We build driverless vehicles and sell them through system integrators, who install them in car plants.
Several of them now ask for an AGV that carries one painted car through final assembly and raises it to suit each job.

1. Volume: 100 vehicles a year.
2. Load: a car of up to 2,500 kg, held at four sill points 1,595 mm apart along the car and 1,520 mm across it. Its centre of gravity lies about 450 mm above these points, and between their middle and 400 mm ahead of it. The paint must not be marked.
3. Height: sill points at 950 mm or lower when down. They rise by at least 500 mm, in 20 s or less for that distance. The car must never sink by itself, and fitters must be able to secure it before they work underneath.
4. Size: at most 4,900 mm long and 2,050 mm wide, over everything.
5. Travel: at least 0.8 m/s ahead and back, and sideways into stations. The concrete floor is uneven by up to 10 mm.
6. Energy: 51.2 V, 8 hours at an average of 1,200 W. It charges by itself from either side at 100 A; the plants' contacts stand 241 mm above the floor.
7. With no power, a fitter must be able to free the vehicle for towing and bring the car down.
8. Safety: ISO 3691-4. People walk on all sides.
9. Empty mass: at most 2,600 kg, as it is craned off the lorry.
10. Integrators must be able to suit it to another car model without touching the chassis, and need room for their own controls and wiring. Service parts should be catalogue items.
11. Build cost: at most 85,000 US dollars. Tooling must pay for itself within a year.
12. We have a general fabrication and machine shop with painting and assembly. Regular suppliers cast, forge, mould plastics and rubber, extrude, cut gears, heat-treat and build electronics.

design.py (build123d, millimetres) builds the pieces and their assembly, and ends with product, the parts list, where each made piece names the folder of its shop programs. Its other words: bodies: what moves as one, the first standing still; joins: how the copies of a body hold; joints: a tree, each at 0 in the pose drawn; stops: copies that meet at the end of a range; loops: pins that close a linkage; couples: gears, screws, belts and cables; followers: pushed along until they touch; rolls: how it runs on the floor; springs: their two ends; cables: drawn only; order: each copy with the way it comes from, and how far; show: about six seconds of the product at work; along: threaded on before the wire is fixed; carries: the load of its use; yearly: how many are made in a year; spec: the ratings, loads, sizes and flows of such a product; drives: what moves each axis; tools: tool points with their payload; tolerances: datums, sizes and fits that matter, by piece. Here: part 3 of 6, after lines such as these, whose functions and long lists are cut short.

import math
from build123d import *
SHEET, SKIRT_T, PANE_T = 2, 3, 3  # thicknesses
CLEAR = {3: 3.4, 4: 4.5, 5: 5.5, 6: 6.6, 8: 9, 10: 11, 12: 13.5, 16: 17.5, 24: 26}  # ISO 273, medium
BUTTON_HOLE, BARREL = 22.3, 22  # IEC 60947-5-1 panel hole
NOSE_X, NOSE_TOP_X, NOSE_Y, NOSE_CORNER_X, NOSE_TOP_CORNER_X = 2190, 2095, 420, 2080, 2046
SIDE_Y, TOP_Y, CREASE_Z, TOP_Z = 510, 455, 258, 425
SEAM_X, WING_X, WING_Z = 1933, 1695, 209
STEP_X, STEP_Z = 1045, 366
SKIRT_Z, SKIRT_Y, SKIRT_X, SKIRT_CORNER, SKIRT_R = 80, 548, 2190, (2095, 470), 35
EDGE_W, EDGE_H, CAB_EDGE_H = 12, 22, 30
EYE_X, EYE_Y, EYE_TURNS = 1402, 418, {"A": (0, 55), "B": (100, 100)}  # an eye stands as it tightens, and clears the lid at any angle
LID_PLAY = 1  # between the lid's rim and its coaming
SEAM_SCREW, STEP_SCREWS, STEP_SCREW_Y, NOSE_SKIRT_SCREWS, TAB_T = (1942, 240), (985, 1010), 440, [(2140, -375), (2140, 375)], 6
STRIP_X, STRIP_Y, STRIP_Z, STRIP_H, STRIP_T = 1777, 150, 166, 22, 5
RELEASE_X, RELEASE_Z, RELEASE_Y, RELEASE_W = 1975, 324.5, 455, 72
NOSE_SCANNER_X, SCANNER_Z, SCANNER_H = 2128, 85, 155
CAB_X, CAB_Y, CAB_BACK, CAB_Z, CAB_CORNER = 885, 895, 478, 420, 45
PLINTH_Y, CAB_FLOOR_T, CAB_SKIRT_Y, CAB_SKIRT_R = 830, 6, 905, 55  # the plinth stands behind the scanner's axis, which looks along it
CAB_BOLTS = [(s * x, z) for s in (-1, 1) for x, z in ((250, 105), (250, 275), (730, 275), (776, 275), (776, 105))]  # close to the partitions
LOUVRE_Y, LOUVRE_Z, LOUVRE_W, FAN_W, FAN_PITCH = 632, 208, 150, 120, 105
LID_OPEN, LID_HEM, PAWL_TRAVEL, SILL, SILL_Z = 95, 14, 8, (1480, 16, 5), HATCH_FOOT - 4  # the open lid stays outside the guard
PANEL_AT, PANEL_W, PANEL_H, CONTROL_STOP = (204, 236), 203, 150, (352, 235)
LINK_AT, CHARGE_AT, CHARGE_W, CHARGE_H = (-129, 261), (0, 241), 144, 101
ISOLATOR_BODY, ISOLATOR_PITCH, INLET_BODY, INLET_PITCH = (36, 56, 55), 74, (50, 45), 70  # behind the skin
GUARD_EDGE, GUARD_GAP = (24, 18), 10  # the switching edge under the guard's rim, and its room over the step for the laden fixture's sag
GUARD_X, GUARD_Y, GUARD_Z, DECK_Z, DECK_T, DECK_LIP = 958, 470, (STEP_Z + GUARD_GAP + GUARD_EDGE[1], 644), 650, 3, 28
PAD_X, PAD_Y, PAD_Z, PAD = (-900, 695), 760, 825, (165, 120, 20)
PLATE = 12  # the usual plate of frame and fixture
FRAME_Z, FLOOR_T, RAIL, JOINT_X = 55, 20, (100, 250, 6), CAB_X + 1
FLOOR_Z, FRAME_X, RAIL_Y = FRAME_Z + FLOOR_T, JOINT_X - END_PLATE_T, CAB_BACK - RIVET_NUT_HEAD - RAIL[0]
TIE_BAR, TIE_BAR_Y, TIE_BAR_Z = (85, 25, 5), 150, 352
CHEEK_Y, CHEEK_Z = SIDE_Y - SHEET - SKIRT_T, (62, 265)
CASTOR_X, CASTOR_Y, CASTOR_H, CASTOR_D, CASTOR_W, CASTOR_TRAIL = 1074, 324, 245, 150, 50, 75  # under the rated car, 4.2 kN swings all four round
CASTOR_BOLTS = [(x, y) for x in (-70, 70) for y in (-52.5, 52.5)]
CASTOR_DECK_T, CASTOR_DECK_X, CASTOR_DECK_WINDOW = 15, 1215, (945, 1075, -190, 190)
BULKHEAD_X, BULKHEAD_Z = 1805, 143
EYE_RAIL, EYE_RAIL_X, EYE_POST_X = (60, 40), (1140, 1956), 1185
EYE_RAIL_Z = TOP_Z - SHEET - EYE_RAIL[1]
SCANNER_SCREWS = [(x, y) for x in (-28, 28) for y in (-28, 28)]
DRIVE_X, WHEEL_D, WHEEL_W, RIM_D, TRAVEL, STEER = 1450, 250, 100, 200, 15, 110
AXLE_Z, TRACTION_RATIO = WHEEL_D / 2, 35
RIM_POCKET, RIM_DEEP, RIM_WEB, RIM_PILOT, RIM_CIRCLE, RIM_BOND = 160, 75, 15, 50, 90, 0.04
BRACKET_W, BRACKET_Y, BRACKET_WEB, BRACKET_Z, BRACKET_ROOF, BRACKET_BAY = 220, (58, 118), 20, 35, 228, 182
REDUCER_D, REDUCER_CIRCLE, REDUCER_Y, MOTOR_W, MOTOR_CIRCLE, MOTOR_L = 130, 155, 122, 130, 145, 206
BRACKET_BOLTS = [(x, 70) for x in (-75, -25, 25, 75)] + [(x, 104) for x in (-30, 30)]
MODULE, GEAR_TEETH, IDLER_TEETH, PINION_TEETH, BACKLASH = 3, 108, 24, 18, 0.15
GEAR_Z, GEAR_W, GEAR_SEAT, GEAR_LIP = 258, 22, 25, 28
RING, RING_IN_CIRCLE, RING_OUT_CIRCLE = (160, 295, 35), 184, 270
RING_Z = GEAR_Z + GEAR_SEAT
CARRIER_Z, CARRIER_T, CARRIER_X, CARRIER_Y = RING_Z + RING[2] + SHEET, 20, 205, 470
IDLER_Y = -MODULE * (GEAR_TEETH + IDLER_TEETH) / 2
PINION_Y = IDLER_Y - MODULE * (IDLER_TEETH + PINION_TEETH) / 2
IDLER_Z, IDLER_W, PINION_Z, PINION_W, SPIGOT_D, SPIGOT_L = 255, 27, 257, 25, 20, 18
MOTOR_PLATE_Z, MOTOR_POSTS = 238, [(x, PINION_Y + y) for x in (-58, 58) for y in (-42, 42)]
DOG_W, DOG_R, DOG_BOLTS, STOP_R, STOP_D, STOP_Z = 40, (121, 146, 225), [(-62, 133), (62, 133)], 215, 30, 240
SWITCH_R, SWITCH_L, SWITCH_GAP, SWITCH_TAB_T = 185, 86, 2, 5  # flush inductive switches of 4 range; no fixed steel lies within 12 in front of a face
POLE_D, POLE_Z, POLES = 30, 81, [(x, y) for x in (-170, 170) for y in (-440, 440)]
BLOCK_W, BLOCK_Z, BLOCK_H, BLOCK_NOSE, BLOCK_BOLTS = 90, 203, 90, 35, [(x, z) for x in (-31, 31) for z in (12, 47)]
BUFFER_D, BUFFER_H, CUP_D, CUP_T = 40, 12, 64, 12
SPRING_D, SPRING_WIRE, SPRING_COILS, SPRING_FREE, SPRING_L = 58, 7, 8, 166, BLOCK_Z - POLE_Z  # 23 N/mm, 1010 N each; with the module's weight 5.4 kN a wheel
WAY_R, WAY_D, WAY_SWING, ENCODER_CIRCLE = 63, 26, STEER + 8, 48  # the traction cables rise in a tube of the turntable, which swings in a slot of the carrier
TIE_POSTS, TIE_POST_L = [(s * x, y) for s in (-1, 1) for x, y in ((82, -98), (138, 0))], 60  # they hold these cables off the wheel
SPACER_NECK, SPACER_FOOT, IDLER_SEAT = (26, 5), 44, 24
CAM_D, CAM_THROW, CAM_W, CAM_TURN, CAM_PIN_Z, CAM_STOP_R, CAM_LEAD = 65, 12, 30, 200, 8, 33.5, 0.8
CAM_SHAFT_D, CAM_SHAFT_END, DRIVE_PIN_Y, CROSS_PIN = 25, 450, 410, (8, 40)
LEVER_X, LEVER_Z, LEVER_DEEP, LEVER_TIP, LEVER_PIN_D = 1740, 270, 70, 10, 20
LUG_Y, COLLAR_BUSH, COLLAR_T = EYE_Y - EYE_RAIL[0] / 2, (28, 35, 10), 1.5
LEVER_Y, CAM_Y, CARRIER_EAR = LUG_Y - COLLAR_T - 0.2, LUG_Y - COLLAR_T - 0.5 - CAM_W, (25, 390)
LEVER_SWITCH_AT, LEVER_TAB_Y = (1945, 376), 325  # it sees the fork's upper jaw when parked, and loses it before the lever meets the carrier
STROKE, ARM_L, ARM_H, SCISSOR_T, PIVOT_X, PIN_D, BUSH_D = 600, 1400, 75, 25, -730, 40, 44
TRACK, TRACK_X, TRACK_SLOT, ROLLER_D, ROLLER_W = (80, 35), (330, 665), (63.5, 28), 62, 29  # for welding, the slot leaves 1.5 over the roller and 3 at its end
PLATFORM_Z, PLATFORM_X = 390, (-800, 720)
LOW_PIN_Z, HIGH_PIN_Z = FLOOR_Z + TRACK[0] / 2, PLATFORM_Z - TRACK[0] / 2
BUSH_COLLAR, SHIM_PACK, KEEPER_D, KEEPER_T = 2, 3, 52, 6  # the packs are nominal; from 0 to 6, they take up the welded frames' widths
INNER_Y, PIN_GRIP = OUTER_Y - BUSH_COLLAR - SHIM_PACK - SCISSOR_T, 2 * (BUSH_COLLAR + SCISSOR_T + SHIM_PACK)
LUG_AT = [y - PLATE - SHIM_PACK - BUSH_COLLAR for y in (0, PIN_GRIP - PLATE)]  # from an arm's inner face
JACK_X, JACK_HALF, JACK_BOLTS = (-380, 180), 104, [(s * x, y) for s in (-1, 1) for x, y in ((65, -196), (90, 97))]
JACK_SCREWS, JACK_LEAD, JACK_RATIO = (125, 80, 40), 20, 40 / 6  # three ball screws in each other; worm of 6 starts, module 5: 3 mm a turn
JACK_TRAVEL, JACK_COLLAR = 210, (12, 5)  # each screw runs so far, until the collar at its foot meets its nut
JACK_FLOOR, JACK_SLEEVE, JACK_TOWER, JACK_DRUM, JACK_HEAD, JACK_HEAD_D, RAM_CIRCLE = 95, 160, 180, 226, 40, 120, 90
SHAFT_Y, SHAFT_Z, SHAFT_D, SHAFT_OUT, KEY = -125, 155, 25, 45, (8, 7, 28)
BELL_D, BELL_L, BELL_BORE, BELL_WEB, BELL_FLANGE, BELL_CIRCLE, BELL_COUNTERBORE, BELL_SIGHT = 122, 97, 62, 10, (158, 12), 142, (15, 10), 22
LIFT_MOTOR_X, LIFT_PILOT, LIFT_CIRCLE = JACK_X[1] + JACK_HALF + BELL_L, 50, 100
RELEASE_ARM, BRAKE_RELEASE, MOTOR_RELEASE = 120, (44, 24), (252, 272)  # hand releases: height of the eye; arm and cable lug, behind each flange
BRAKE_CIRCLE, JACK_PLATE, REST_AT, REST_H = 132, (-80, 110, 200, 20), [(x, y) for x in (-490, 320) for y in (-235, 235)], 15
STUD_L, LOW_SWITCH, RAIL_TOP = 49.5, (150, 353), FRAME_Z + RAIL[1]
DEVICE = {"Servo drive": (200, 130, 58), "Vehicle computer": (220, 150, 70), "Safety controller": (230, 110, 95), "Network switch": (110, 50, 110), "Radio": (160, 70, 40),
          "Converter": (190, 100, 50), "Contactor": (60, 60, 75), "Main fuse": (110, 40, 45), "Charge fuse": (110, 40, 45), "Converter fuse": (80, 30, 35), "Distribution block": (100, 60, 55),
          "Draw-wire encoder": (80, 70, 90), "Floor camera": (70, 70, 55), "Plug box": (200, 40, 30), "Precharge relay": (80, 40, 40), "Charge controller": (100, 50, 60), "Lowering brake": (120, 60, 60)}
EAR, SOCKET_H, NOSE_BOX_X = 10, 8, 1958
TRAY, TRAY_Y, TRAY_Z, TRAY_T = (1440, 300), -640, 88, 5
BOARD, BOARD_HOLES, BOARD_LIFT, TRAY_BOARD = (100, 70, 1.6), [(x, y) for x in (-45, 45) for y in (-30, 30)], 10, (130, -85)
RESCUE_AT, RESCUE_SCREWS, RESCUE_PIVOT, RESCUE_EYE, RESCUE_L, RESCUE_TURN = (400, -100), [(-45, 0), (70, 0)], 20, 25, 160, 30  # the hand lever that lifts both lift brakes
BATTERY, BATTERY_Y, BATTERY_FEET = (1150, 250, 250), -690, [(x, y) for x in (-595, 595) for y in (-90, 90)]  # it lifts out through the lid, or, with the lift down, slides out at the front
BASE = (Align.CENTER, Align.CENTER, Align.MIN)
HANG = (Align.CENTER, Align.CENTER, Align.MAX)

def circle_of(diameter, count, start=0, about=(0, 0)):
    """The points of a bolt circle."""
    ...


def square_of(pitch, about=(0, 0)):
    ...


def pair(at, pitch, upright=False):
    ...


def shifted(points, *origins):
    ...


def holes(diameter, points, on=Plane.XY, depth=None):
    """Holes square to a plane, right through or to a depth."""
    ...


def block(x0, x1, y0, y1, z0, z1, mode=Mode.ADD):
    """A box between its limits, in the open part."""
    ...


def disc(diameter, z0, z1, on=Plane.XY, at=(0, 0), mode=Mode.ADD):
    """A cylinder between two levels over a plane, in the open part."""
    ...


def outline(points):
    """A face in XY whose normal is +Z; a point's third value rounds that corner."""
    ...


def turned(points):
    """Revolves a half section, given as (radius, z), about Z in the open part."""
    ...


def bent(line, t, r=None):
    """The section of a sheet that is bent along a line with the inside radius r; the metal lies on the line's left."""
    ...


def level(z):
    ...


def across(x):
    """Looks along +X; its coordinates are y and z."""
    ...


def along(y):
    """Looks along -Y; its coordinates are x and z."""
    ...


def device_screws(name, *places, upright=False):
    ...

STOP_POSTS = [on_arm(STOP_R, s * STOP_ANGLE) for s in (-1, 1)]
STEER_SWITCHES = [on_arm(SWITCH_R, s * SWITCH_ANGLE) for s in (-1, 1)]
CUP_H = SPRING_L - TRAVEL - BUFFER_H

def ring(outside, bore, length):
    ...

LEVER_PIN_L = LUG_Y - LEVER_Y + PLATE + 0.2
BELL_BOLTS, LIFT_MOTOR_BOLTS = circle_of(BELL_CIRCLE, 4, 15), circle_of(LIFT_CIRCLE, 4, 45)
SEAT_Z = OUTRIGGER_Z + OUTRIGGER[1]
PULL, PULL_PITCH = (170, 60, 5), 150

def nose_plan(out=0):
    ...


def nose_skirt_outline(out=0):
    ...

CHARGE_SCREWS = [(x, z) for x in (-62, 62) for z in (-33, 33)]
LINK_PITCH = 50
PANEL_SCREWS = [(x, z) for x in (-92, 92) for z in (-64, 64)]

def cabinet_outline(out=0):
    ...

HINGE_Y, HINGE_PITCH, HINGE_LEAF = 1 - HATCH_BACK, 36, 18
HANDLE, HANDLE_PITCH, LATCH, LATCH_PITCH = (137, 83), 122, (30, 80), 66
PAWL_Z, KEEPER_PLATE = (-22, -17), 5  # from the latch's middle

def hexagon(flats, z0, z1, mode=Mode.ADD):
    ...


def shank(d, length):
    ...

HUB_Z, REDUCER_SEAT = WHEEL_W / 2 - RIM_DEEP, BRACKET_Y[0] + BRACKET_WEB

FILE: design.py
def make_wheel_reducer_housing():
    with BuildPart() as housing:
        turned([(40, HUB_Z + 15), (REDUCER_D / 2 - 2, HUB_Z + 15), (REDUCER_D / 2 - 0.02, HUB_Z + 17), (REDUCER_D / 2 - 0.02, REDUCER_SEAT), (87.5, REDUCER_SEAT), (87.5, REDUCER_SEAT + 12),
                (57, REDUCER_SEAT + 12), (57, REDUCER_Y), (22, REDUCER_Y), (22, 39.5), (40, 39.5)])
        block(-64, 64, -64, 64, REDUCER_Y - 14, REDUCER_Y)
        holes(44, [(0, 0)])
        holes(110.05, [(0, 0)], level(REDUCER_Y), 4)
        holes(CLEAR[8], circle_of(REDUCER_CIRCLE, 8, 22.5))
        holes(8, circle_of(MOTOR_CIRCLE, 4, 45), level(REDUCER_Y), 14)
    return housing.part


def make_wheel_reducer_output():
    with BuildPart() as output:
        turned([(0, HUB_Z - 12), (RIM_PILOT / 2 - 1, HUB_Z - 12), (RIM_PILOT / 2 - 0.02, HUB_Z - 11), (RIM_PILOT / 2 - 0.02, HUB_Z), (56, HUB_Z), (56, HUB_Z + 14.8), (39.95, HUB_Z + 14.8), (39.95, 39.3), (0, 39.3)])
        holes(10, circle_of(RIM_CIRCLE, 8), level(HUB_Z), 14.8)
    return output.part


def make_wheel_reducer_input():
    with BuildPart() as hub:
        turned([(0, 39.6), (21.95, 39.6), (21.95, REDUCER_Y - 6), (11.01, REDUCER_Y - 6), (11.01, REDUCER_Y - 50.1), (0, REDUCER_Y - 50.1)])
        block(0, 13.8, -3, 3, REDUCER_Y - 50, REDUCER_Y, Mode.SUBTRACT)
    return hub.part


def servo_case(width, z0, length):
    """Stator, brake and encoder cap of a servo motor behind its flange, with its two plugs toward +Y."""
    w, cut = width / 2, 0.35 * width
    extrude(level(z0) * outline([(w, w - cut), (w - cut, w), (cut - w, w), (-w, w - cut), (-w, cut - w), (cut - w, -w), (w - cut, -w), (w, cut - w)]), 0.6 * length)
    disc(width - 6, z0 + 0.6 * length, z0 + 0.85 * length)
    disc(0.7 * width, z0 + 0.85 * length, z0 + length)
    for z in (0.3, 0.55):
        disc(0.2 * width, 0, w + 0.2 * width, along(0).rotated((0, 0, 180)), (0, z0 + z * length))


def make_traction_motor():
    with BuildPart() as motor:
        block(-MOTOR_W / 2, MOTOR_W / 2, -MOTOR_W / 2, MOTOR_W / 2, 0, 13)
        disc(110, -3.5, 0)
        servo_case(MOTOR_W, 13, MOTOR_L - 13)
        disc(22.1, -4, 120, mode=Mode.SUBTRACT)
        holes(CLEAR[8], circle_of(MOTOR_CIRCLE, 4, 45))
    return motor.part


def make_traction_motor_shaft():
    with BuildPart() as shaft:
        turned([*shank(22, 50), (11, 119.9), (0, 119.9)])
        block(8, 13.5, -2.99, 2.99, -46, -12)
    return shaft.part


def make_slewing_ring_outer():
    with BuildPart() as outer:
        turned([(114, 0), (RING[1] / 2 - 1, 0), (RING[1] / 2 - 0.01, 1), (RING[1] / 2 - 0.01, RING[2]), (114, RING[2]), (114, 24.5), (121, 17.5), (114, 10.5)])
        holes(CLEAR[10], circle_of(RING_OUT_CIRCLE, 12, 15))
        holes(17.5, circle_of(RING_OUT_CIRCLE, 12, 15), level(RING[2]), 10.8)
    return outer.part


def make_slewing_ring_inner():
    with BuildPart() as inner:
        turned([(RING[0] / 2, 0), (113.9, 0), (113.9, 10.55), (120.85, 17.5), (113.9, 24.45), (113.9, RING[2]), (RING[0] / 2, RING[2])])
        holes(10, circle_of(RING_IN_CIRCLE, 12))
    return inner.part


def make_steering_gear_motor():
    """Hangs toward +Z from its flange."""
    with BuildPart() as motor:
        disc(50, -4, 0)
        block(-45, 45, -45, 45, 0, 14)
        disc(88, 14, 85)
        servo_case(60, 85, 95)
        disc(26.1, -4, 40, mode=Mode.SUBTRACT)
        holes(6, circle_of(72, 4, 45), depth=12)
    return motor.part


PINION_SEAT = PINION_Z - MOTOR_PLATE_Z


def make_steering_motor_shaft():
    top = PINION_SEAT + PINION_W - 0.5
    with BuildPart() as shaft:
        turned([(0, -39.9), (13, -39.9), (13, PINION_SEAT), (9.99, PINION_SEAT), (9.99, top - 0.5), (9.5, top), (0, top)])
        block(7, 12.5, -2.99, 2.99, PINION_SEAT + 2, top - 2)
        holes(8, [(0, 0)], level(top), 19)
    return shaft.part


def make_steering_encoder():
    with BuildPart() as encoder:
        turned([(0, -50), (18, -50), (18, 0), (29, 0), (29, 4), (18, 4), (18, 22, 3), (0, 22)])
        holes(CLEAR[4], circle_of(ENCODER_CIRCLE, 3))
    return encoder.part


def make_encoder_magnet():
    with BuildPart() as magnet:
        turned([*shank(10, 16), (0, 0)])
        hexagon(17, 0, 8)
    return magnet.part


def make_proximity_switch():
    with BuildPart() as switch:
        turned([*shank(12, SWITCH_L), (4, 0), (4, 6), (0, 6)])
    return switch.part


def make_switch_nut():
    with BuildPart() as nut:
        hexagon(17, 0, 4)
        Hole(6)
    return nut.part


def make_pole_bush():
    return ring(POLE_D + 4.07, POLE_D + 0.06, 30)


def make_pole_buffer():
    return ring(BUFFER_D, POLE_D + 0.5, BUFFER_H)


def make_idler_bearing_inner():
    return ring(27, 20, 12)


def make_idler_bearing_outer():
    return ring(42, 27.1, 12)


def make_pinion_washer():
    return ring(24, 8.4, 2)


def make_mast_washer():
    return ring(17, 6.4, 3)


def make_lid_washer():
    """Stuck on the coaming, it fills the lid's play at a screw, which squeezes it by 0.2"""
    return ring(12, 5.5, LID_PLAY + 0.2)


def make_pivot_bush():
    bore, r = PIN_D / 2 + 0.02, BUSH_D / 2 - 0.02
    with BuildPart() as bush:
        turned([(bore, -BUSH_COLLAR), (26.5, -BUSH_COLLAR), (26.5, 0), (r, 0), (r, 24), (bore, 24)])
    return bush.part


def make_pivot_shims():
    """Picked at assembly to leave 0.1 of play; the pack is drawn as one ring"""
    return ring(50, PIN_D + 0.1, SHIM_PACK - 0.1)


def make_track_roller_stud():
    with BuildPart() as stud:
        turned([*shank(24, STUD_L), (22, 0), (22, 0.9), (18, 0.9), (18, ROLLER_W - 2), (22, ROLLER_W - 2), (22, ROLLER_W + 1), (0, ROLLER_W + 1)])
        hexagon(14, ROLLER_W - 8, ROLLER_W + 1, Mode.SUBTRACT)
    return stud.part


def make_track_roller_ring():
    with BuildPart() as roller:
        turned([(18.05, 1), (ROLLER_D / 2, 1, 1), (ROLLER_D / 2, ROLLER_W + 1, 1), (22.1, ROLLER_W + 1), (22.1, ROLLER_W - 2.1), (18.05, ROLLER_W - 2.1)])
    return roller.part


WORM_D, WORM_WHEEL_D = 49, 200
WORM_AT, JACK_TOP, JACK_SEAT = (SHAFT_Y, SHAFT_Z - FLOOR_Z), PLATFORM_Z - FLOOR_Z, JACK_FLOOR - FLOOR_Z


def jack_sleeve(play):
    """The outside of the turning sleeve, as (radius, z): thrust bearing 160 x 200 x 31, worm wheel, and the neck that runs in the tower."""
    wheel, neck, middle = WORM_WHEEL_D / 2 + play, JACK_SLEEVE / 2 + play, WORM_AT[1]
    return [(wheel, JACK_SEAT - play), (wheel, JACK_SEAT + 31 + play), (neck, JACK_SEAT + 31 + play), (neck, middle - 15 - play), (wheel, middle - 15 - play), (wheel, middle + 15 + play),
            (neck, middle + 15 + play), (neck, JACK_TOP - 16 + play)]


def jack_nut(screw, foot, top):
    """The bore round one of the jack's screws, from the top down: the ball nut, then the way of the screw's collar."""
    nut, way, stop = screw / 2 + 0.05, (screw + JACK_COLLAR[0]) / 2 + 0.05, foot + JACK_COLLAR[1] + JACK_TRAVEL
    return [(nut, top), (nut, stop), (way, stop), (way, foot)]


def jack_screw(screw, top):
    """The outside of one of the jack's screws, from its collar up."""
    collar = (screw + JACK_COLLAR[0]) / 2
    return [(collar, 0), (collar, JACK_COLLAR[1]), (screw / 2, JACK_COLLAR[1]), (screw / 2, top)]


JACK_BRAKE_HOLES, JACK_BELL_HOLES = circle_of(BRAKE_CIRCLE, 3, 90, WORM_AT), shifted(BELL_BOLTS, WORM_AT)


def make_jack_housing():
    room, drum, tower = jack_sleeve(0.05), JACK_DRUM / 2, JACK_TOWER / 2
    with BuildPart() as housing:
        turned([(0, 0), (drum, 0), (drum, 105), (tower, 120), (tower, JACK_TOP - 10), (0, JACK_TOP - 10)])
        disc(80, -JACK_HALF, JACK_HALF, across(0), WORM_AT)
        for s in (-1, 1):
            disc(BELL_FLANGE[0], s * (JACK_HALF - 16), s * JACK_HALF, across(0), WORM_AT)
        disc(BELL_BORE - 0.04, 0, JACK_HALF + 5, across(0), WORM_AT)
        for x, y in JACK_BOLTS[:2]:
            block(x - 17, 17 - x, 0, y + math.copysign(18, y), 0, 20)
        disc(JACK_SCREWS[0] + 0.1, JACK_SEAT - 5, JACK_TOP, mode=Mode.SUBTRACT)
        revolve(Plane.XZ * outline([(0, room[0][1]), *room, (0, room[-1][1])]), Axis.Z, mode=Mode.SUBTRACT)
        holes(SHAFT_D + 0.1, [WORM_AT], across(0))
        disc(WORM_D + 3, -40.1, 40.1, across(0), WORM_AT, Mode.SUBTRACT)
        holes(CLEAR[12], JACK_BOLTS)
        holes(6, JACK_BRAKE_HOLES, across(-JACK_HALF), 14)
        holes(8, JACK_BELL_HOLES, across(JACK_HALF), 15)
    return housing.part


def make_jack_wheel():
    """The worm wheel's sleeve carries the outer screw's nut at the top of the tower, so that the screw fills it over the whole stroke."""
    outside = jack_sleeve(0)
    with BuildPart() as wheel:
        turned(outside + jack_nut(JACK_SCREWS[0], JACK_SEAT, outside[-1][1]))
    return wheel.part


def jack_stage(screw, inner, length):
    """A hollow ball screw with the next one's nut in its upper end."""
    with BuildPart() as stage:
        turned(jack_screw(screw, length) + jack_nut(inner, 0, length))
    return stage.part


def make_jack_outer_stage():
    return jack_stage(*JACK_SCREWS[:2], JACK_TOP - JACK_SEAT - 7)


def make_jack_middle_stage():
    return jack_stage(*JACK_SCREWS[1:], JACK_TOP - JACK_SEAT - 4)


def flatted(diameter, flats, z0, z1, mode=Mode.ADD):
    """A disc with two flats, in the open part."""
    with BuildSketch(level(z0)) as section:
        Circle(diameter / 2)
        Rectangle(diameter, flats, mode=Mode.INTERSECT)
    extrude(section.sketch, z1 - z0, mode=mode)


def make_jack_ram():
    """The flats of its collar keep it from turning in the head."""
    top = JACK_TOP - JACK_SEAT + 22
    with BuildPart() as ram:
        turned([(0, 0), *jack_screw(JACK_SCREWS[2], top), (0, top)])
        flatted(88, 56, top - 13.5, top)
    return ram.part


def make_jack_head():
    """It floats and tilts on the ram's collar, so that the jack takes thrust alone; its ball seat and ball plate are not drawn"""
    with BuildPart() as head:
        disc(JACK_HEAD_D, 0, JACK_HEAD)
        disc(JACK_SCREWS[2] + 18, 0, 8, mode=Mode.SUBTRACT)
        flatted(108, 72, 8, 22, Mode.SUBTRACT)
        holes(12, circle_of(RAM_CIRCLE, 4, 45), level(JACK_HEAD), 17)
    return head.part


def keyed_shaft(x0, x1, *keys):
    disc(SHAFT_D - 0.02, x0, x1, across(0))
    for x in keys:
        block(x - 12, x + 12, -3.99, 3.99, 8, SHAFT_D / 2 + 3)


def keyed_bore():
    holes(SHAFT_D, [(0, 0)], across(0))
    block(-100, 100, -4, 4, 0, SHAFT_D / 2 + 3.3, Mode.SUBTRACT)


def make_jack_worm():
    end = JACK_HALF + SHAFT_OUT
    with BuildPart() as shaft:
        keyed_shaft(-end, end, 16 - end, end - 16)
        disc(WORM_D, -40, 40, across(0))
    return shaft.part


def make_shaft_coupling():
    with BuildPart() as coupling:
        disc(55, -33, -6, across(0))
        disc(46, -6, 6, across(0))
        disc(55, 6, 33, across(0))
        keyed_bore()
    return coupling.part


def make_shaft_key():
    with BuildPart() as key:
        with BuildSketch():
            SlotOverall(KEY[2], KEY[0])
        extrude(amount=KEY[1])
    return key.part


def hand_release(root, z, sheath_z):
    """A brake's release arm, and the lug that takes the sheath of its pull cable."""
    for at in (z, sheath_z):
        block(-8, 8, root, RELEASE_ARM + 8, at - 3, at + 3)


def make_lift_gear_motor():
    with BuildPart() as motor:
        disc(LIFT_PILOT - 0.04, -6, 0)
        block(-60, 60, -60, 60, 0, 16)
        disc(115, 16, 78)
        block(-MOTOR_W / 2, MOTOR_W / 2, -MOTOR_W / 2, MOTOR_W / 2, 78, 103)
        servo_case(MOTOR_W, 103, 217)
        hand_release(55, *MOTOR_RELEASE)
        disc(40, 320, 338)  # the cap over the rotor's hexagon for a crank
        disc(SHAFT_D + 0.1, -6, 60, mode=Mode.SUBTRACT)
        disc(61, 19.9, 60, mode=Mode.SUBTRACT)
        holes(8, LIFT_MOTOR_BOLTS, depth=16)
    return motor.part


def make_lift_motor_shaft():
    with BuildPart() as shaft:
        keyed_shaft(-50, 59.9, -34)
        disc(60, 20, 59.9, across(0))
    return shaft.part


BRAKE_L, BRAKE_GRIP = 55, 48.5


def make_lift_brake():
    with BuildPart() as brake:
        turned([(30.5, 0), (74, 0), (74, 9), (58, 9), (58, 18), (74, 18), (74, BRAKE_L, 3), (20, BRAKE_L), (20, 46), (30.5, 46)])
        for point in circle_of(BRAKE_CIRCLE, 3, 90):
            disc(12, 0, 20, at=point)
        hand_release(72, *BRAKE_RELEASE)
        holes(CLEAR[6], circle_of(BRAKE_CIRCLE, 3, 90))
        holes(11, circle_of(BRAKE_CIRCLE, 3, 90), level(BRAKE_L), BRAKE_L - BRAKE_GRIP)
    return brake.part


def make_lift_brake_hub():
    with BuildPart() as hub:
        disc(60.8, -45.8, -0.2, across(0))
        keyed_bore()
    return hub.part


RESCUE_WALL = 50


def make_rescue_lever_base():
    """The lever swings in a wedge-shaped pocket; the wall takes the sheaths of both pull cables."""
    back = [Vector(-8, z).rotate(Axis.Z, RESCUE_TURN) + (0, RESCUE_PIVOT) for z in (-8, 40)]
    with BuildPart() as base:
        block(-55, 80, -18, 18, 0, 3)
        block(-34, 18, -10, 10, 0, RESCUE_PIVOT + 18)
        block(RESCUE_WALL - 5, RESCUE_WALL, -18, 18, 0, RESCUE_PIVOT + RESCUE_EYE + 10)
        extrude(along(3.1) * outline([*[(p.X, p.Y) for p in back], (8, back[1].Y), (8, back[0].Y)]), 6.2, mode=Mode.SUBTRACT)
        disc(8, -10, 10, along(0), (0, RESCUE_PIVOT))
        holes(CLEAR[5], RESCUE_SCREWS)
    return base.part


def make_rescue_lever():
    with BuildPart() as lever:
        disc(15.8, -3, 3, along(0))
        block(-8, 8, -3, 3, 2, RESCUE_L - 80)
        turned([(0, RESCUE_L - 90), (11, RESCUE_L - 90, 3), (11, RESCUE_L, 8), (0, RESCUE_L)])
        holes(8.1, [(0, 0)], along(0))
    return lever.part


def make_rest_buffer():
    with BuildPart() as buffer:
        turned([*shank(8, 20), (17, 0), (17, REST_H, 2), (0, REST_H)])
    return buffer.part


SOCKET_COUNT = {"Servo drive": 10, "Vehicle computer": 14, "Safety controller": 15, "Network switch": 5, "Radio": 10, "Converter": 3, "Contactor": 3, "Main fuse": 2, "Charge fuse": 2,
                "Converter fuse": 2, "Distribution block": 6, "Draw-wire encoder": 1, "Floor camera": 1, "Plug box": 10, "Precharge relay": 3, "Charge controller": 6, "Lowering brake": 2}


def socket_row(name):
    return [DEVICE[name][0] * ((k + 0.5) / SOCKET_COUNT[name] - 0.5) for k in range(SOCKET_COUNT[name])]


def make_device(name):
    """An electric unit on two ears, with a row of sockets on top."""
    length, width, height = DEVICE[name]
    with BuildPart() as unit:
        Box(length, width, height, align=BASE)
        chamfer(unit.faces().sort_by(Axis.Z)[-1].edges(), 2)
        Box(length + 4 * EAR, min(width, 40), 3, align=BASE)
        holes(CLEAR[5], device_screws(name, (0, 0)))
        for x in socket_row(name):
            block(x - 7.5, x + 7.5, -8, 8, height, height + SOCKET_H)
        for y in range(-int(width / 2) + 8, int(width / 2) - 7, 8) if width >= 100 else ():
            if abs(y) > 14:
                block(6 - length / 2, length / 2 - 6, y - 2, y + 2, height - 8, height, Mode.SUBTRACT)  # cooling fins
    return unit.part


BATTERY_POLES = [(-500, 40), (-500, -40)]


def make_battery():
    length, width, height = BATTERY
    with BuildPart() as battery:
        Box(*BATTERY, align=BASE)
        fillet(battery.edges().filter_by(Axis.Z), 10)
        for x, y in BATTERY_FEET:
            block(0, x * 1.03, y - 20, y + 20, 0, 5)
        holes(10, BATTERY_FEET)
        for point in BATTERY_POLES:
            disc(26, height, height + 15, at=point)
        block(-430, -400, -12, 12, height, height + 10)
        for x in (-280, 280):
            block(x - 8, x + 8, -70, 70, height, height + 35)
            block(x - 8, x + 8, -58, 58, height, height + 24, Mode.SUBTRACT)
    return battery.part


def make_board_standoff():
    with BuildPart() as standoff:
        turned([*shank(3, 6), (0, 0)])
        hexagon(5.5, 0, BOARD_LIFT)
        holes(3, [(0, 0)], level(BOARD_LIFT), 7)
    return standoff.part


def make_plate_spacer():
    return ring(14, 6.4, TRAY_Z - SKIRT_Z)


def make_scanner_body():
    with BuildPart() as body:
        disc(100, 105, SCANNER_H)
        block(-50, 0, -50, 50, 105, SCANNER_H)
        holes(5, SCANNER_SCREWS, level(SCANNER_H), 12)
    return body.part


def make_scanner_hood():
    with BuildPart() as hood:
        turned([(0, 0), (44, 0, 4), (50, 52), (50, 105), (0, 105)])
        block(-50, 0, -50, 50, 60, 105)
    return hood.part


def make_depth_camera():
    with BuildPart() as camera:
        with BuildSketch():
            SlotOverall(90, 25)
        extrude(amount=24)
        holes(9, [(x, 0) for x in (-28, -8, 20, 32)], level(24), 1)
        holes(4, pair((0, 0), 60), depth=7)
    return camera.part


def barrel():
    """The threaded neck of all that sits in a 22.3 hole."""
    return shank(BARREL, 20)


def make_panel_nut():
    with BuildPart() as nut:
        hexagon(27, -6, 0)
        Hole(BARREL / 2)
    return nut.part


def make_contact_block():
    with BuildPart() as contacts:
        disc(29, -8, 0)
        block(-15, 15, -20, 20, -45, -8)
        holes(BARREL, [(0, 0)], depth=20)
    return contacts.part


def make_button_bezel():
    with BuildPart() as bezel:
        extrude(outline([(-18, -18, 14), (18, -18, 14), (18, 32, 1), (-18, 32, 1)]), 1)
        disc(30, 1, 9)
        holes(24.2, [(0, 0)], level(9), 8)
        Hole(BUTTON_HOLE / 2)
    return bezel.part


def button(top=10):
    turned([*barrel(), (12, 0), (12, top, 2), (0, top)])


def make_push_button():
    with BuildPart() as part:
        button()
    return part.part


def make_selector_switch():
    with BuildPart() as part:
        button()
        with Locations(Location((0, 0, 9), (0, 0, 40))):
            Box(7, 22, 15, align=BASE)
    return part.part


def make_key_switch():
    with BuildPart() as part:
        button(12)
        extrude(across(-1) * outline([(-4, 11), (4, 11), (10, 30, 4), (-10, 30, 4)]), 2)
    return part.part


def make_blanking_plug():
    with BuildPart() as part:
        button(4)
    return part.part


def make_stop_button_collar():
    with BuildPart() as collar:
        turned([*barrel(), (30, 0), (30, 1.5), (15, 1.5), (15, 20), (0, 20)])
    return collar.part


def make_stop_button_head():
    with BuildPart() as head:
        turned([(0, 20), (13, 20), (20, 30), (20, 39, 5), (0, 39)])
    return head.part


def make_dome_antenna():
    with BuildPart() as dome:
        turned([*barrel(), (44, 0), (44, 9, 4), (30, 16, 8), (26, 48, 17), (0, 48)])
    return dome.part


def make_service_socket():
    with BuildPart() as socket:
        turned([*barrel(), (14, 0), (14, 16), (10, 16), (10, 8), (0, 8)])
        block(-16, 16, -20, 20, 0, 3)
    return socket.part


def make_pendant_socket():
    with BuildPart() as socket:
        extrude(outline([(-25, 36, 3), (-25, -14), (-12, -32), (12, -32), (25, -14), (25, 36, 3)]), 34)
        turned([*barrel(), (0, 0)])
        disc(18, 30, 46, along(0), (0, 17))
    return socket.part


def make_battery_isolator():
    with BuildPart() as switch:
        block(-22, 22, -45, 45, 0, 12)
        block(-6, 6, -35, 35, 12, 30)
        Box(*ISOLATOR_BODY, align=HANG)
        holes(4, pair((0, 0), ISOLATOR_PITCH, True), depth=10)
    return switch.part


def make_charging_inlet():
    with BuildPart() as inlet:
        block(-45, 45, -47, 47, 0, 24)
        chamfer(inlet.faces().sort_by(Axis.Z)[-1].edges(), 4)
        disc(INLET_BODY[0], -INLET_BODY[1], 0)
        holes(4, square_of(INLET_PITCH), depth=10)
    return inlet.part


def make_cable_gland():
    with BuildPart() as gland:
        turned([*barrel(), (12, 0), (12, 22, 5), (0, 22)])
        hexagon(27, 0, 6)
        Hole(4)
    return gland.part


def make_body_sensor():
    top = PAD_Z - SEAT_Z - 2 * PLATE - 5
    with BuildPart() as sensor:
        turned([*barrel(), (14, 0), (14, 8), (10, 8), (10, top - 36), (6, top - 36), (6, top - 28), (20, top - 28), (20, top - 14), (0, top - 14)])
    return sensor.part


def make_touch_panel():
    with BuildPart() as panel:
        with BuildSketch():
            RectangleRounded(PANEL_W, PANEL_H, 5)
        extrude(amount=10)
        Box(PANEL_W - 34, PANEL_H - 20, 45, align=HANG)
        block(-70, 70, -47, 55, 9, 10, Mode.SUBTRACT)
        holes(4, PANEL_SCREWS, depth=8)
    return panel.part


def make_touch_screen():
    with BuildPart() as screen:
        block(-70, 70, -47, 55, 9, 10)
    return screen.part


CHARGE_BAR, CHARGE_PITCH = (103, 28), 41


def make_charging_plate():
    with BuildPart() as plate:
        with BuildSketch():
            RectangleRounded(CHARGE_W, CHARGE_H, 8)
        extrude(amount=10)
        for x, y in pair((0, 0), CHARGE_PITCH, True):
            block(-CHARGE_BAR[0] / 2, CHARGE_BAR[0] / 2, y - CHARGE_BAR[1] / 2, y + CHARGE_BAR[1] / 2, 5, 10, Mode.SUBTRACT)
        holes(10, pair((0, 0), CHARGE_PITCH, True))
        holes(CLEAR[5], CHARGE_SCREWS)
    return plate.part


def make_charging_bar():
    with BuildPart() as bar:
        block(-CHARGE_BAR[0] / 2, CHARGE_BAR[0] / 2, -CHARGE_BAR[1] / 2, CHARGE_BAR[1] / 2, 5, 12)
        disc(10, -20, 5)
    return bar.part


def make_optical_link():
    with BuildPart() as link:
        extrude(outline([(-25, 34, 2), (-25, -10), (-16, -10), (-16, -34, 2), (16, -34, 2), (16, -10), (25, -10), (25, 34, 2)]), 22)
        holes(10, pair((0, 14), 20), level(22), 1)
        holes(4, pair((0, 0), LINK_PITCH, True), depth=8)
    return link.part


def make_filter_louvre():
    w = LOUVRE_W / 2
    with BuildPart() as louvre:
        block(-w, w, -w, w, 0, 24)
        for k in range(12):
            y = 5 - w + 11.8 * k
            extrude(across(5 - w) * outline([(y, 24), (y + 8, 24), (y + 12, 11), (y + 4, 11)]), LOUVRE_W - 10, mode=Mode.SUBTRACT)
        disc(FAN_W - 4, 0, 12, mode=Mode.SUBTRACT)
        holes(4, square_of(FAN_PITCH), depth=10)
    return louvre.part


def make_cabinet_fan():
    with BuildPart() as fan:
        with BuildSketch():
            RectangleRounded(FAN_W, FAN_W, 6)
            Circle(FAN_W / 2 - 3, mode=Mode.SUBTRACT)
            Circle(22)
            with PolarLocations(FAN_W / 3, 7):
                Rectangle(FAN_W / 3, 14)
        extrude(amount=25)
        holes(CLEAR[4], square_of(FAN_PITCH))
    return fan.part


FAN_GUARD_T = 4


def make_fan_guard():
    with BuildPart() as guard:
        with BuildSketch():
            for r in range(FAN_W // 2 - 3, 0, -8):
                Circle(r)
                if r > 2:
                    Circle(r - 2, mode=Mode.SUBTRACT)
            for angle in (-45, 45):
                Rectangle(FAN_PITCH * math.sqrt(2), 3, rotation=angle)
            with Locations(*square_of(FAN_PITCH)):
                Circle(5)
        extrude(amount=FAN_GUARD_T)
        holes(CLEAR[4], square_of(FAN_PITCH))
    return guard.part


def make_lid_latch():
    low, high = PAWL_Z[0] - 0.1, PAWL_Z[1] + 0.1
    with BuildPart() as latch:
        block(-LATCH[0] / 2, LATCH[0] / 2, -LATCH[1] / 2, LATCH[1] / 2, 0, 6)
        block(-10, 10, -24, 24, -18, 0)
        block(-9, 9, 16, 28, 4, 6, Mode.SUBTRACT)
        block(-6.1, 6.1, low, high, -18, -16, Mode.SUBTRACT)
        block(-8.1, 8.1, low, high, -16, PAWL_TRAVEL - 12, Mode.SUBTRACT)
        holes(4, pair((0, 0), LATCH_PITCH, True), depth=5)
    return latch.part


def make_latch_pawl():
    with BuildPart() as pawl:
        block(-6, 6, *PAWL_Z, -27, -16)
        block(-8, 8, *PAWL_Z, -16, -12)
    return pawl.part


def make_lid_handle():
    with BuildPart() as handle:
        with BuildSketch():
            RectangleRounded(*HANDLE, 4)
        extrude(amount=6)
        block(-53, 53, -29, 29, -22, 0)
        block(-50, 50, -25, 5, -19, 6, Mode.SUBTRACT)
        holes(4, pair((0, 0), HANDLE_PITCH), depth=5)
    return handle.part


def make_lid_pull():
    with BuildPart() as pull:
        with BuildSketch():
            RectangleRounded(*PULL[:2], 4)
        extrude(amount=PULL[2] + 1)
        block(-61, 61, -19, 19, -14, 0)
        block(-57, 57, -15, 15, PULL[2], PULL[2] + 1, Mode.SUBTRACT)
        holes(4, pair((0, 0), PULL_PITCH), depth=5)
    return pull.part


KNUCKLE_Z = 4.2


def hinge_leaf(side, knuckles):
    block(-27, 27, side * 4.5, side * 27, 0, 2.5)
    for x0, x1 in knuckles:
        disc(8, x0, x1, across(0), (0, KNUCKLE_Z))
        block(x0, x1, side * 2, side * 5, 0.5, 2.5)
    holes(CLEAR[5], pair((0, side * HINGE_LEAF), HINGE_PITCH))


def make_hinge_frame_leaf():
    stop = [(Vector(-reach, 2.5 - KNUCKLE_Z).rotate(Axis.Z, -LID_OPEN) + (0, KNUCKLE_Z)) for reach in (9, 3)]  # where the open leaf's face lies
    with BuildPart() as leaf:
        hinge_leaf(1, [(-27, -10), (10, 27)])
        disc(4, -10, 10, across(0), (0, KNUCKLE_Z))
        for x in (-27, 10):
            extrude(across(x) * outline([(2, 2), (10, 2), (5, 12), *[(p.X, p.Y) for p in stop]]), 17)
    return leaf.part


def make_hinge_lid_leaf():
    with BuildPart() as leaf:
        hinge_leaf(-1, [(-9.8, 9.8)])
        holes(4.1, [(0, KNUCKLE_Z)], across(0))
    return leaf.part


def make_light_strip():
    line = [(STRIP_X, -SIDE_Y), *nose_plan()[:2], (NOSE_X, -STRIP_Y)]
    with BuildPart() as strip:
        extrude(bent(line[::-1], STRIP_T, 2 * SHEET), STRIP_H / 2, both=True)
    return strip.part


def safety_edge(plan, t, height):
    """A rubber switching edge round a plate of thickness t, with a lip under it; plan(out) is the plate's outline."""
    extrude(level(SKIRT_Z) * outline(plan(EDGE_W)), -height)
    fillet(edges().filter_by(Plane.XY), 8)
    extrude(level(SKIRT_Z) * outline(plan(0)), -t, mode=Mode.SUBTRACT)
    extrude(level(SKIRT_Z) * outline(plan(-EDGE_W)), -height, mode=Mode.SUBTRACT)


def make_nose_safety_edge():
    with BuildPart() as edge:
        safety_edge(nose_skirt_outline, SKIRT_T, EDGE_H)
        block(0, WING_X + 9, -CAB_Y, CAB_Y, 0, TOP_Z, Mode.SUBTRACT)
    return edge.part


def make_cabinet_safety_edge():
    with BuildPart() as edge:
        safety_edge(cabinet_outline, CAB_FLOOR_T, CAB_EDGE_H)
        block(-NOSE_X, NOSE_X, -SKIRT_Y - EDGE_W - 2, 0, 0, TOP_Z, Mode.SUBTRACT)
    return edge.part


def make_side_safety_edge():
    section = [(-EDGE_W, -EDGE_H), (EDGE_W, -EDGE_H, 8), (EDGE_W, 0, 8), (0, 0), (0, -SKIRT_T), (-EDGE_W, -SKIRT_T)]
    with BuildPart() as edge:
        extrude(across(0) * outline(section), (WING_X + 6 - JOINT_X) / 2, both=True)
    return edge.part


def guard_edge(length):
    half, height = GUARD_EDGE[0] / 2, GUARD_EDGE[1]
    with BuildPart() as edge:
        extrude(across(-length / 2) * outline([(-half, 0), (-half, -height, 8), (half, -height, 8), (half, 0)]), length)
    return edge.part


def make_guard_side_edge():
    return guard_edge(2 * (GUARD_X - GUARD_EDGE[0] - 2))


def make_guard_end_edge():
    return guard_edge(2 * GUARD_Y)


# ======== Where each copy stands, what holds it, and the order of assembly

PLACES, BODIES, JOINS = {}, {"chassis": []}, []
UP, DOWN, AHEAD, BACK, LEFT, RIGHT = (0, 0, 1), (0, 0, -1), (1, 0, 0), (-1, 0, 0), (0, 1, 0), (0, -1, 0)
CAP_LOCKED, BOLT_LOCKED = "Cap screw with thread lock", "Hexagon bolt with thread lock"  # pre-coated; all that carries load or turns
HERE, TURNS = Location(), {"A": Location(), "B": Rot(0, 0, 180)}


def on(plane, *points):
    """Places on a plane; its origin if no points are given."""
    return [plane.location * Pos(*point) for point in points or [(0, 0)]]


def facing(origin, normal, x_dir=(1, 0, 0)):
    return Plane(origin=origin, x_dir=x_dir, z_dir=normal)


def outside(side, y, points, turn=0):
    """Places on an upright face toward -Y or +Y, from their x and z."""
    return [facing((x, side * y, z), (0, side, 0), (-side, 0, 0)).location * Rot(0, 0, turn) for x, z in points]


def looking(way, target):
    """The place of an inductive switch that looks along X or Y at a point."""
    return facing(Vector(target) - Vector(way) * (SWITCH_GAP + SWITCH_L), -Vector(way), UP).location


def back_of(places, thickness):
    """The same spots on the other side of a sheet, looking the other way."""
    return [place * Pos(0, 0, -thickness) * Rot(180, 0, 0) for place in places]


def raised(places, height):
    return [place * Pos(0, 0, height) for place in places]


def point_in(frame, point):
    return [round(v, 3) for v in (frame * Pos(*point)).position]


def way_in(frame, way):
    return tuple(round(v, 6) + 0 for v in (frame * Pos(*way)).position - frame.position)


def join(how, base, *others):
    JOINS.extend([other, base, how] for other in others)

class Group:
    """A unit that is built aside, step by step, in a frame of its own."""

    def __init__(self, name, frame=HERE, body="chassis"):
        self.name, self.frame, self.body, self.steps = name, frame, body, []

    def copy(self, piece, place, body=None):
        PLACES.setdefault(piece, []).append(self.frame * place)
        name = f"{piece}-{len(PLACES[piece])}"
        BODIES.setdefault(body or self.body, []).append(name)
        return name

    def step(self, names, way, travel):
        move = {"path": [way_in(self.frame, leg) for leg in way]} if isinstance(way, list) else {"from": way_in(self.frame, way), "travel": travel}
        self.steps.append({"put": names, **move})
        return names

    def put(self, piece, *places, way=UP, travel=400, body=None):
        return self.step([self.copy(piece, place, body) for place in places or [HERE]], way, travel)

    def one(self, piece, place=HERE, **how):
        return self.put(piece, place, **how)[0]

    def plug(self, piece, places, travel=60, back=False, body=None):
        """Parts that go in along their own Z, one after the other where their ways differ."""
        ways = {}
        for place in places:
            ways.setdefault(way_in(place, DOWN if back else UP), []).append(place)
        return [name for way, alike in ways.items() for name in self.put(piece, *alike, way=way, travel=travel, body=body)]

    def screw(self, kind, d, length, places, body=None):
        return self.plug(f"{kind} M{d}x{length}", places, length + 2, body=body)

    def cap(self, d, length, places, body=None):
        return self.screw(CAP_LOCKED if d >= 6 else "Cap screw", d, length, places, body)

    def button(self, d, length, places, body=None):
        return self.screw("Button screw", d, length, places, body)

    def unit(self, *parts, way=UP, travel=400):
        """The parts of one bought unit: (piece, place) or (piece, place, body)."""
        return self.step([self.copy(*part) for part in parts], way, travel)

    def fit(self, group, way=UP, travel=800):
        self.steps.append({"group": group.name, "steps": group.steps})
        self.step(["@" + group.name], way, travel)

    def aside(self, name, place=HERE, body=None):
        return Group(name, self.frame * place, body or self.body)

    def through_panel(self, piece, places, thickness=SHEET, nut="Panel nut"):
        names = self.plug(piece, places)
        self.plug(nut, raised(places, -thickness), 24, back=True)
        return names

    def clinch(self, sheet, d, places, thickness=SHEET):
        """Nuts pressed into the back of a sheet, behind places on its face."""
        join("press", sheet, *self.plug(f"Clinch nut M{d}", back_of(places, thickness), 8))  # the sheet flows into their knurl and undercut

    def stop_button(self, place):
        self.unit(("Stop button collar", place), ("Stop button head", place), way=way_in(place, UP), travel=60)
        self.plug("Contact block", raised([place], -SHEET), 24, back=True)

    def device(self, name, z, *points, upright=False, screw=10):
        names = self.put(name, *[place * Rot(0, 0, 90 * upright) for place in on(level(z), *points)], travel=150)
        self.cap(5, screw, on(level(z + 3), *device_screws(name, *points, upright=upright)))
        return names

    def board(self, z, at):
        spots = shifted(BOARD_HOLES, at)
        self.plug("Board standoff", on(level(z), *spots), 10)
        self.put("IO board", *on(level(z + BOARD_LIFT), at), travel=60)
        self.cap(3, 6, on(level(z + BOARD_LIFT + BOARD[2]), *spots))

    def switch(self, piece, place, proud):
        """An inductive switch in a tapped tab, whose face stands so far from its lock nut."""
        self.plug(piece, [place], proud + 5)
        self.plug("Switch nut", raised([place], proud - SWITCH_L), SWITCH_L - proud + 10)

    def scanner(self, place, arm_t):
        self.unit(("Scanner body", place), ("Scanner hood", place), way=DOWN, travel=100)
        self.cap(5, 10 + arm_t if arm_t > 4 else 12, [place * Pos(x, y, SCANNER_H + arm_t) for x, y in SCANNER_SCREWS])


JOINTS, COUPLES, FOLLOWERS, LOOPS, STOPS, SPRINGS, DRIVES, WHEELS = [], [], [], [], [], [], [], []
SIDES = (-1, 1)


def joint(name, kind, base, frame, at, axis, limits=None, moves=None, **more):
    JOINTS.append({"name": name, "type": kind, "on": base, "moves": moves or name, "at": point_in(frame, at), "axis": way_in(frame, axis), **({"range": limits} if limits else {}), **more})


def centre_frame():
    g = Group("centre frame")
    floor = g.one("Frame floor", Pos(0, 0, FRAME_Z))
    rails = [g.one("Frame rail", turn * Pos(0, -RAIL_Y - RAIL[0] / 2, FRAME_Z + RAIL[1] / 2)) for turn in TURNS.values()]
    join("weld", floor, *rails)
    for turn in TURNS.values():
        bars = [turn * Pos(FRAME_X, s * TIE_BAR_Y, TIE_BAR_Z) for s in SIDES]
        join("weld", g.one("Frame end plate", turn * across(FRAME_X).location), floor, *rails, *g.put("Tie bar", *bars))
    for s, rail in zip(SIDES, rails):
        join("weld", rail, g.one("Roller track", facing((0, s * RAIL_Y, LOW_PIN_Z), (0, -s, 0)).location))
        join("weld", floor, *g.put("Pivot lug", *[facing((PIVOT_X, s * (INNER_Y + y), LOW_PIN_Z), (0, s, 0), (-s, 0, 0)).location for y in LUG_AT]))
    join("weld", floor, *g.put("Rest post", *on(level(FLOOR_Z), *REST_AT)))
    join("weld", rails[1], g.one("Switch tab", Pos(*LOW_SWITCH, RAIL_TOP)))
    for s, rail in zip(SIDES, rails):
        join("stake", rail, *g.plug("Rivet nut", outside(s, RAIL_Y + RAIL[0], CAB_BOLTS), 30))
    return g


def end_frame(end):
    g = Group(f"end frame {end}", TURNS[end])
    flange = g.one("End flange", across(JOINT_X).location)
    deck = g.one("Castor deck", Pos(0, 0, CASTOR_H), way=AHEAD)
    cheeks = g.put("End side plate", along(CHEEK_Y).location, along(PLATE - CHEEK_Y).location, way=AHEAD)
    bulkhead = g.one("End bulkhead", across(BULKHEAD_X).location)
    join("weld", flange, deck, *cheeks, *g.put("Step tab", *[Pos(0, s * STEP_SCREW_Y, STEP_Z - SHEET - TAB_T) for s in SIDES]))
    for cheek in cheeks:
        join("weld", cheek, deck, bulkhead)
    for s in SIDES:
        post = g.one("Eye post", Pos(EYE_POST_X, s * EYE_Y, CASTOR_H + CASTOR_DECK_T))
        join("weld", post, deck)
        rail = g.one("Eye rail", Pos(0, s * EYE_Y, EYE_RAIL_Z))
        join("weld", rail, post, bulkhead)
        for lug in ("Lever lug", "Cam lug"):
            join("weld", g.one(lug, along(s * LUG_Y + PLATE * (s > 0)).location, way=DOWN), rail, bulkhead)
    join("weld", bulkhead, g.one("Lever switch tab", *outside(1, LEVER_TAB_Y, [LEVER_SWITCH_AT], -90), way=AHEAD))
    return g


def castors(g, end):
    for side, s in (("right", -1), ("left", 1)):
        name, place = f"castor {end} {side}", Pos(CASTOR_X, s * CASTOR_Y) * TURNS[end]
        parts = g.unit(("Castor plate", place), ("Castor fork", place, name), ("Castor wheels", place * Pos(-CASTOR_TRAIL, 0, CASTOR_D / 2) * Rot(90, 0, 0), name + " wheels"), way=DOWN, travel=300)
        for x, y in CASTOR_BOLTS:  # from below, past the wheels
            g.put(f"{BOLT_LOCKED} M12x25", place * Pos(x, y, CASTOR_H - 12) * Rot(180, 0, 0), way=[(0, 0, -25.2), way_in(place, (0, math.copysign(30, y), 0)), (0, 0, -250)])
        joint(name, "hinge", "chassis", g.frame * place, (0, 0, CASTOR_H - 20), UP)
        joint(name + " wheels", "hinge", name, g.frame * place, (-CASTOR_TRAIL, 0, CASTOR_D / 2), LEFT)
        WHEELS.append([name + " wheels", parts[2]])


def drive_module(end):
    carrier, steer, wheel, rotor, idler, pinion = (f"{name} {end}" for name in ("suspension", "steering", "traction", "traction rotor", "idler", "steering pinion"))
    g = Group(f"drive module {end}", TURNS[end] * Pos(DRIVE_X, 0, 0), steer)
    axle, top = facing((0, 0, AXLE_Z), LEFT, BACK), level(CARRIER_Z + CARRIER_T)
    g.put("Wheel bracket", axle.offset(BRACKET_Y[0]).location)
    reducer = g.unit(("Wheel reducer housing", axle.location), ("Wheel reducer output", axle.location, wheel), ("Wheel reducer input", axle.location, rotor), way=LEFT)
    g.cap(8, 30, on(axle.offset(REDUCER_SEAT + 12), *circle_of(REDUCER_CIRCLE, 8, 22.5)))
    flange = axle.offset(REDUCER_Y)
    motor = g.unit(("Traction motor", flange.location), ("Traction motor shaft", flange.location, rotor), way=LEFT)
    g.cap(8, 25, on(flange.offset(13), *circle_of(MOTOR_CIRCLE, 4, 45)))
    hub, rim = g.aside(f"wheel {end}", body=wheel), facing((0, WHEEL_W / 2, AXLE_Z), RIGHT)
    rim_copy, tyre = hub.one("Wheel rim", rim.location), hub.one("Drive tread", rim.location, way=RIGHT)
    join("glue", rim_copy, tyre)  # the tread's maker casts it onto the primed rim
    g.fit(hub, RIGHT, 200)
    g.cap(10, 25, on(rim.offset(RIM_DEEP + RIM_WEB), *circle_of(RIM_CIRCLE, 8)), wheel)

    table = g.aside(f"turntable {end}", Pos(0, 0, GEAR_Z))
    gear = table.one("Turntable gear")
    table.put("Steering dog", Pos(0, 0, -PLATE), way=DOWN, travel=40)
    table.cap(8, 25, back_of(on(level(0), *DOG_BOLTS), PLATE))
    join("glue", gear, table.one("Cable tube", Pos(0, -WAY_R, 0), way=DOWN, travel=100))
    table.plug("Tie post", back_of(on(level(0), *TIE_POSTS), 0), 15)
    table.plug("Encoder magnet", on(level(GEAR_W)))
    g.fit(table, UP, 200)
    g.cap(10, 30, on(level(GEAR_Z + GEAR_W - 10), *BRACKET_BOLTS))
    g.unit(("Slewing ring outer", Pos(0, 0, RING_Z)), ("Slewing ring inner", Pos(0, 0, RING_Z), carrier))
    g.cap(10, 45, on(level(RING_Z + RING[2] - 10.8), *circle_of(RING_OUT_CIRCLE, 12, 15)))
    g.body = carrier
    g.put("Ring seat", Pos(0, 0, RING_Z + RING[2]))
    plate = g.one("Carrier plate", Pos(0, 0, CARRIER_Z))
    g.cap(10, 45, on(top, *circle_of(RING_IN_CIRCLE, 12)))
    g.plug("Steering encoder", on(top), 80)
    g.cap(4, 12, on(top.offset(4), *circle_of(ENCODER_CIRCLE, 3)))
    g.plug("Proximity switch", on(level(GEAR_Z + 2 + SWITCH_L), *STEER_SWITCHES), 100)
    g.plug("Switch nut", on(top, *STEER_SWITCHES), 20)
    g.put("Stop post", *on(level(STOP_Z), *STOP_POSTS), way=DOWN, travel=300)
    g.cap(12, 40, on(top, *STOP_POSTS))

    spindle = g.aside(f"idler unit {end}", Pos(0, IDLER_Y, IDLER_Z))
    idler_gear = spindle.one("Idler gear", Rot(0, 0, 180 / IDLER_TEETH), body=idler)
    races = [spindle.unit(("Idler bearing outer", Pos(0, 0, z), idler), ("Idler bearing inner", Pos(0, 0, z)), way=DOWN, travel=40) for z in (12, 0)]
    join("press", idler_gear, *[outer for outer, inner in races])
    spindle.put("Idler axle", way=DOWN, travel=100)
    spindle.put("Idler spacer", Pos(0, 0, IDLER_SEAT), travel=80)
    g.fit(spindle, DOWN, 300)
    g.put("Keeper disc", *on(top, (0, IDLER_Y)), travel=40)
    g.cap(12, 30, on(top.offset(KEEPER_T), (0, IDLER_Y)))

    drive, keyed = g.aside(f"steering drive {end}", Pos(0, PINION_Y, MOTOR_PLATE_Z)), Rot(0, 0, 90)
    drive.put("Steering motor plate")
    servo = drive.unit(("Steering gear motor", Rot(180, 0, 0)), ("Steering motor shaft", keyed, pinion), way=DOWN, travel=100)
    drive.cap(6, 20, on(level(PLATE), *circle_of(72, 4, 45)))
    small = drive.one("Steering pinion", keyed * Pos(0, 0, PINION_SEAT), body=pinion, travel=50)
    drive.put("Pinion washer", Pos(0, 0, PINION_SEAT + PINION_W), body=pinion, travel=20)
    drive.cap(8, 16, [Pos(0, 0, PINION_SEAT + PINION_W + 2)], pinion)
    drive.put("Motor post", *on(level(PLATE), *shifted(MOTOR_POSTS, (0, -PINION_Y))), travel=60)
    g.fit(drive, DOWN, 300)
    g.cap(10, 110, on(top, *MOTOR_POSTS))

    g.put("Guide pole", *on(level(POLE_Z), *POLES), way=DOWN, travel=100)
    g.put("Keeper disc", *on(top, *POLES), travel=40)
    g.cap(12, 30, on(top.offset(KEEPER_T), *POLES))
    blocks = []
    for k, (x, y) in enumerate(POLES):
        place = Pos(x, y, BLOCK_Z) * Rot(0, 0, 0 if y > 0 else 180)
        guide = g.aside(f"pole block {end}{k + 1}", place, "chassis")
        seat = guide.one("Pole block")
        join("press", seat, guide.one("Pole bush", way=DOWN, travel=40), guide.one("Pole bush", Pos(0, 0, BLOCK_H - 30), travel=40))
        drop = guide.one("Pole buffer", Pos(0, 0, BLOCK_H), travel=20)
        join("glue", seat, drop)
        g.fit(guide, DOWN, 260)
        foot = g.aside(f"spring {end}{k + 1}", Pos(x, y, POLE_Z))
        cup, bump = foot.one("Spring cup"), foot.one("Pole buffer", Pos(0, 0, CUP_H), travel=20)
        join("glue", cup, bump)
        SPRINGS.append({"copy": foot.one("Suspension spring", travel=130), "from": ["chassis", point_in(foot.frame, (0, 0, SPRING_L))], "to": [carrier, point_in(foot.frame, (0, 0, 0))]})
        g.fit(foot, DOWN, 140)
        blocks.append(Pos(DRIVE_X, 0, 0) * place)
    g.cap(12, 35, back_of(on(level(POLE_Z), *POLES), CUP_T))

    ahead = LEFT if end == "A" else RIGHT
    joint(carrier, "slide", "chassis", g.frame, (0, 0, BLOCK_Z + BLOCK_H / 2), UP, [-TRAVEL, TRAVEL], holds_by="load")
    STOPS.extend([{"joint": carrier, "at": -TRAVEL, "between": [plate, drop]}, {"joint": carrier, "at": TRAVEL, "between": [bump, seat]}])
    joint(steer, "hinge", carrier, g.frame, (0, 0, RING_Z + RING[2] / 2), UP, [-STEER, STEER])
    joint(wheel, "hinge", steer, g.frame, (0, 0, AXLE_Z), ahead)
    joint(rotor, "hinge", steer, g.frame, (0, REDUCER_Y, AXLE_Z), ahead)
    joint(idler, "hinge", carrier, g.frame, (0, IDLER_Y, IDLER_Z + 12), UP)
    joint(pinion, "hinge", carrier, g.frame, (0, PINION_Y, MOTOR_PLATE_Z), UP)
    COUPLES.extend([{"follows": rotor, "drive": wheel, "ratio": TRACTION_RATIO, "between": [reducer[2], reducer[1]], "unit": True},
                    {"follows": idler, "drive": steer, "ratio": -GEAR_TEETH / IDLER_TEETH, "between": [idler_gear, gear]},
                    {"follows": pinion, "drive": idler, "ratio": -IDLER_TEETH / PINION_TEETH, "between": [small, idler_gear]}])
    DRIVES.extend([{"joint": wheel, "by": motor, "rated": 150, "peak": 350, "speed": 458, "brake": True}, {"joint": steer, "by": servo, "rated": 300, "peak": 700, "speed": 45, "brake": False}])
    WHEELS.append([wheel, tyre])
    return g, blocks, plate


LEVER_SWITCH = looking(LEFT, (LEVER_SWITCH_AT[0], LEVER_Y - PLATE, LEVER_SWITCH_AT[1]))


def wheel_lift(g, end, carrier_plate):
    """Frees a vehicle without power: with both drive wheels off the floor it rolls on its castors."""
    name, axis = f"wheel lift {end}", (RELEASE_X, RELEASE_Z)
    for s, side in zip(SIDES, ("right", "left")):
        lug, body = f"Cam lug-{1 + (s > 0) + 2 * (end == 'B')}", f"wheel lever {end} {side}"
        join("glue", lug, *g.plug("Collar bush", outside(s, LUG_Y, [axis]), 20, back=True))
        arm = g.aside(body, body=body)
        lever = arm.one("Wheel lever", along(s * LEVER_Y + PLATE * (s < 0)).location * Pos(LEVER_X, LEVER_Z))
        join("glue", lever, *arm.plug("Collar bush", back_of(outside(s, LEVER_Y, [(LEVER_X, LEVER_Z)]), 0), 20, back=True))
        g.fit(arm, [(0, -3 * s, 0), (700, 0, 0)])
        g.plug("Lever pin", outside(s, LUG_Y - LEVER_PIN_L, [(LEVER_X, LEVER_Z)]), 40, back=True)
        seat = outside(s, LUG_Y + PLATE, [(LEVER_X, LEVER_Z)])
        g.plug("Keeper disc", seat, 20)
        g.cap(12, 25, raised(seat, KEEPER_T))
        lobe = g.aside(f"eccentric {end} {side}", outside(s, CAM_Y, [axis])[0], name)
        cam, stop = lobe.one("Eccentric"), lobe.one("Cross pin", Pos(0, CAM_STOP_R, 3), travel=50)
        join("press", cam, stop)
        g.fit(lobe, AHEAD, 100)
        joint(body, "hinge", "chassis", g.frame, (LEVER_X, s * (LEVER_Y - PLATE / 2), LEVER_Z), LEFT, [0, 6])
        middle = point_in(g.frame, (RELEASE_X, s * (LEVER_Y - PLATE / 2), RELEASE_Z + CAM_THROW))
        LOOPS.append({"between": [body, name], "type": "slot", "at": middle, "axis": way_in(g.frame, LEFT), "along": way_in(g.frame, AHEAD)})
    shaft = g.one("Cam shaft", outside(1, 0, [axis])[0], way=LEFT, travel=900, body=name)
    pins = g.plug("Cross pin", on(across(RELEASE_X - CROSS_PIN[1] / 2), *[(y, RELEASE_Z) for y in (-CAM_Y - CAM_PIN_Z, CAM_Y + CAM_PIN_Z, DRIVE_PIN_Y)]), 60, body=name)
    join("press", shaft, *pins)
    g.switch("Safety switch", LEVER_SWITCH, LEVER_Y - PLATE - SWITCH_GAP - LEVER_TAB_Y)
    copy = 1 + (end == "B")
    joint(name, "hinge", "chassis", g.frame, (RELEASE_X, LUG_Y + PLATE / 2, RELEASE_Z), LEFT, [0, CAM_TURN], holds_by=[f"Hexagon grommet-{copy}", f"Release hexagon-{copy}"])
    STOPS.extend({"joint": name, "at": at, "between": [stop, lug]} for at in (0, CAM_TURN))
    FOLLOWERS.append({"joint": f"suspension {end}", "between": [carrier_plate, lever], "pushed": True})
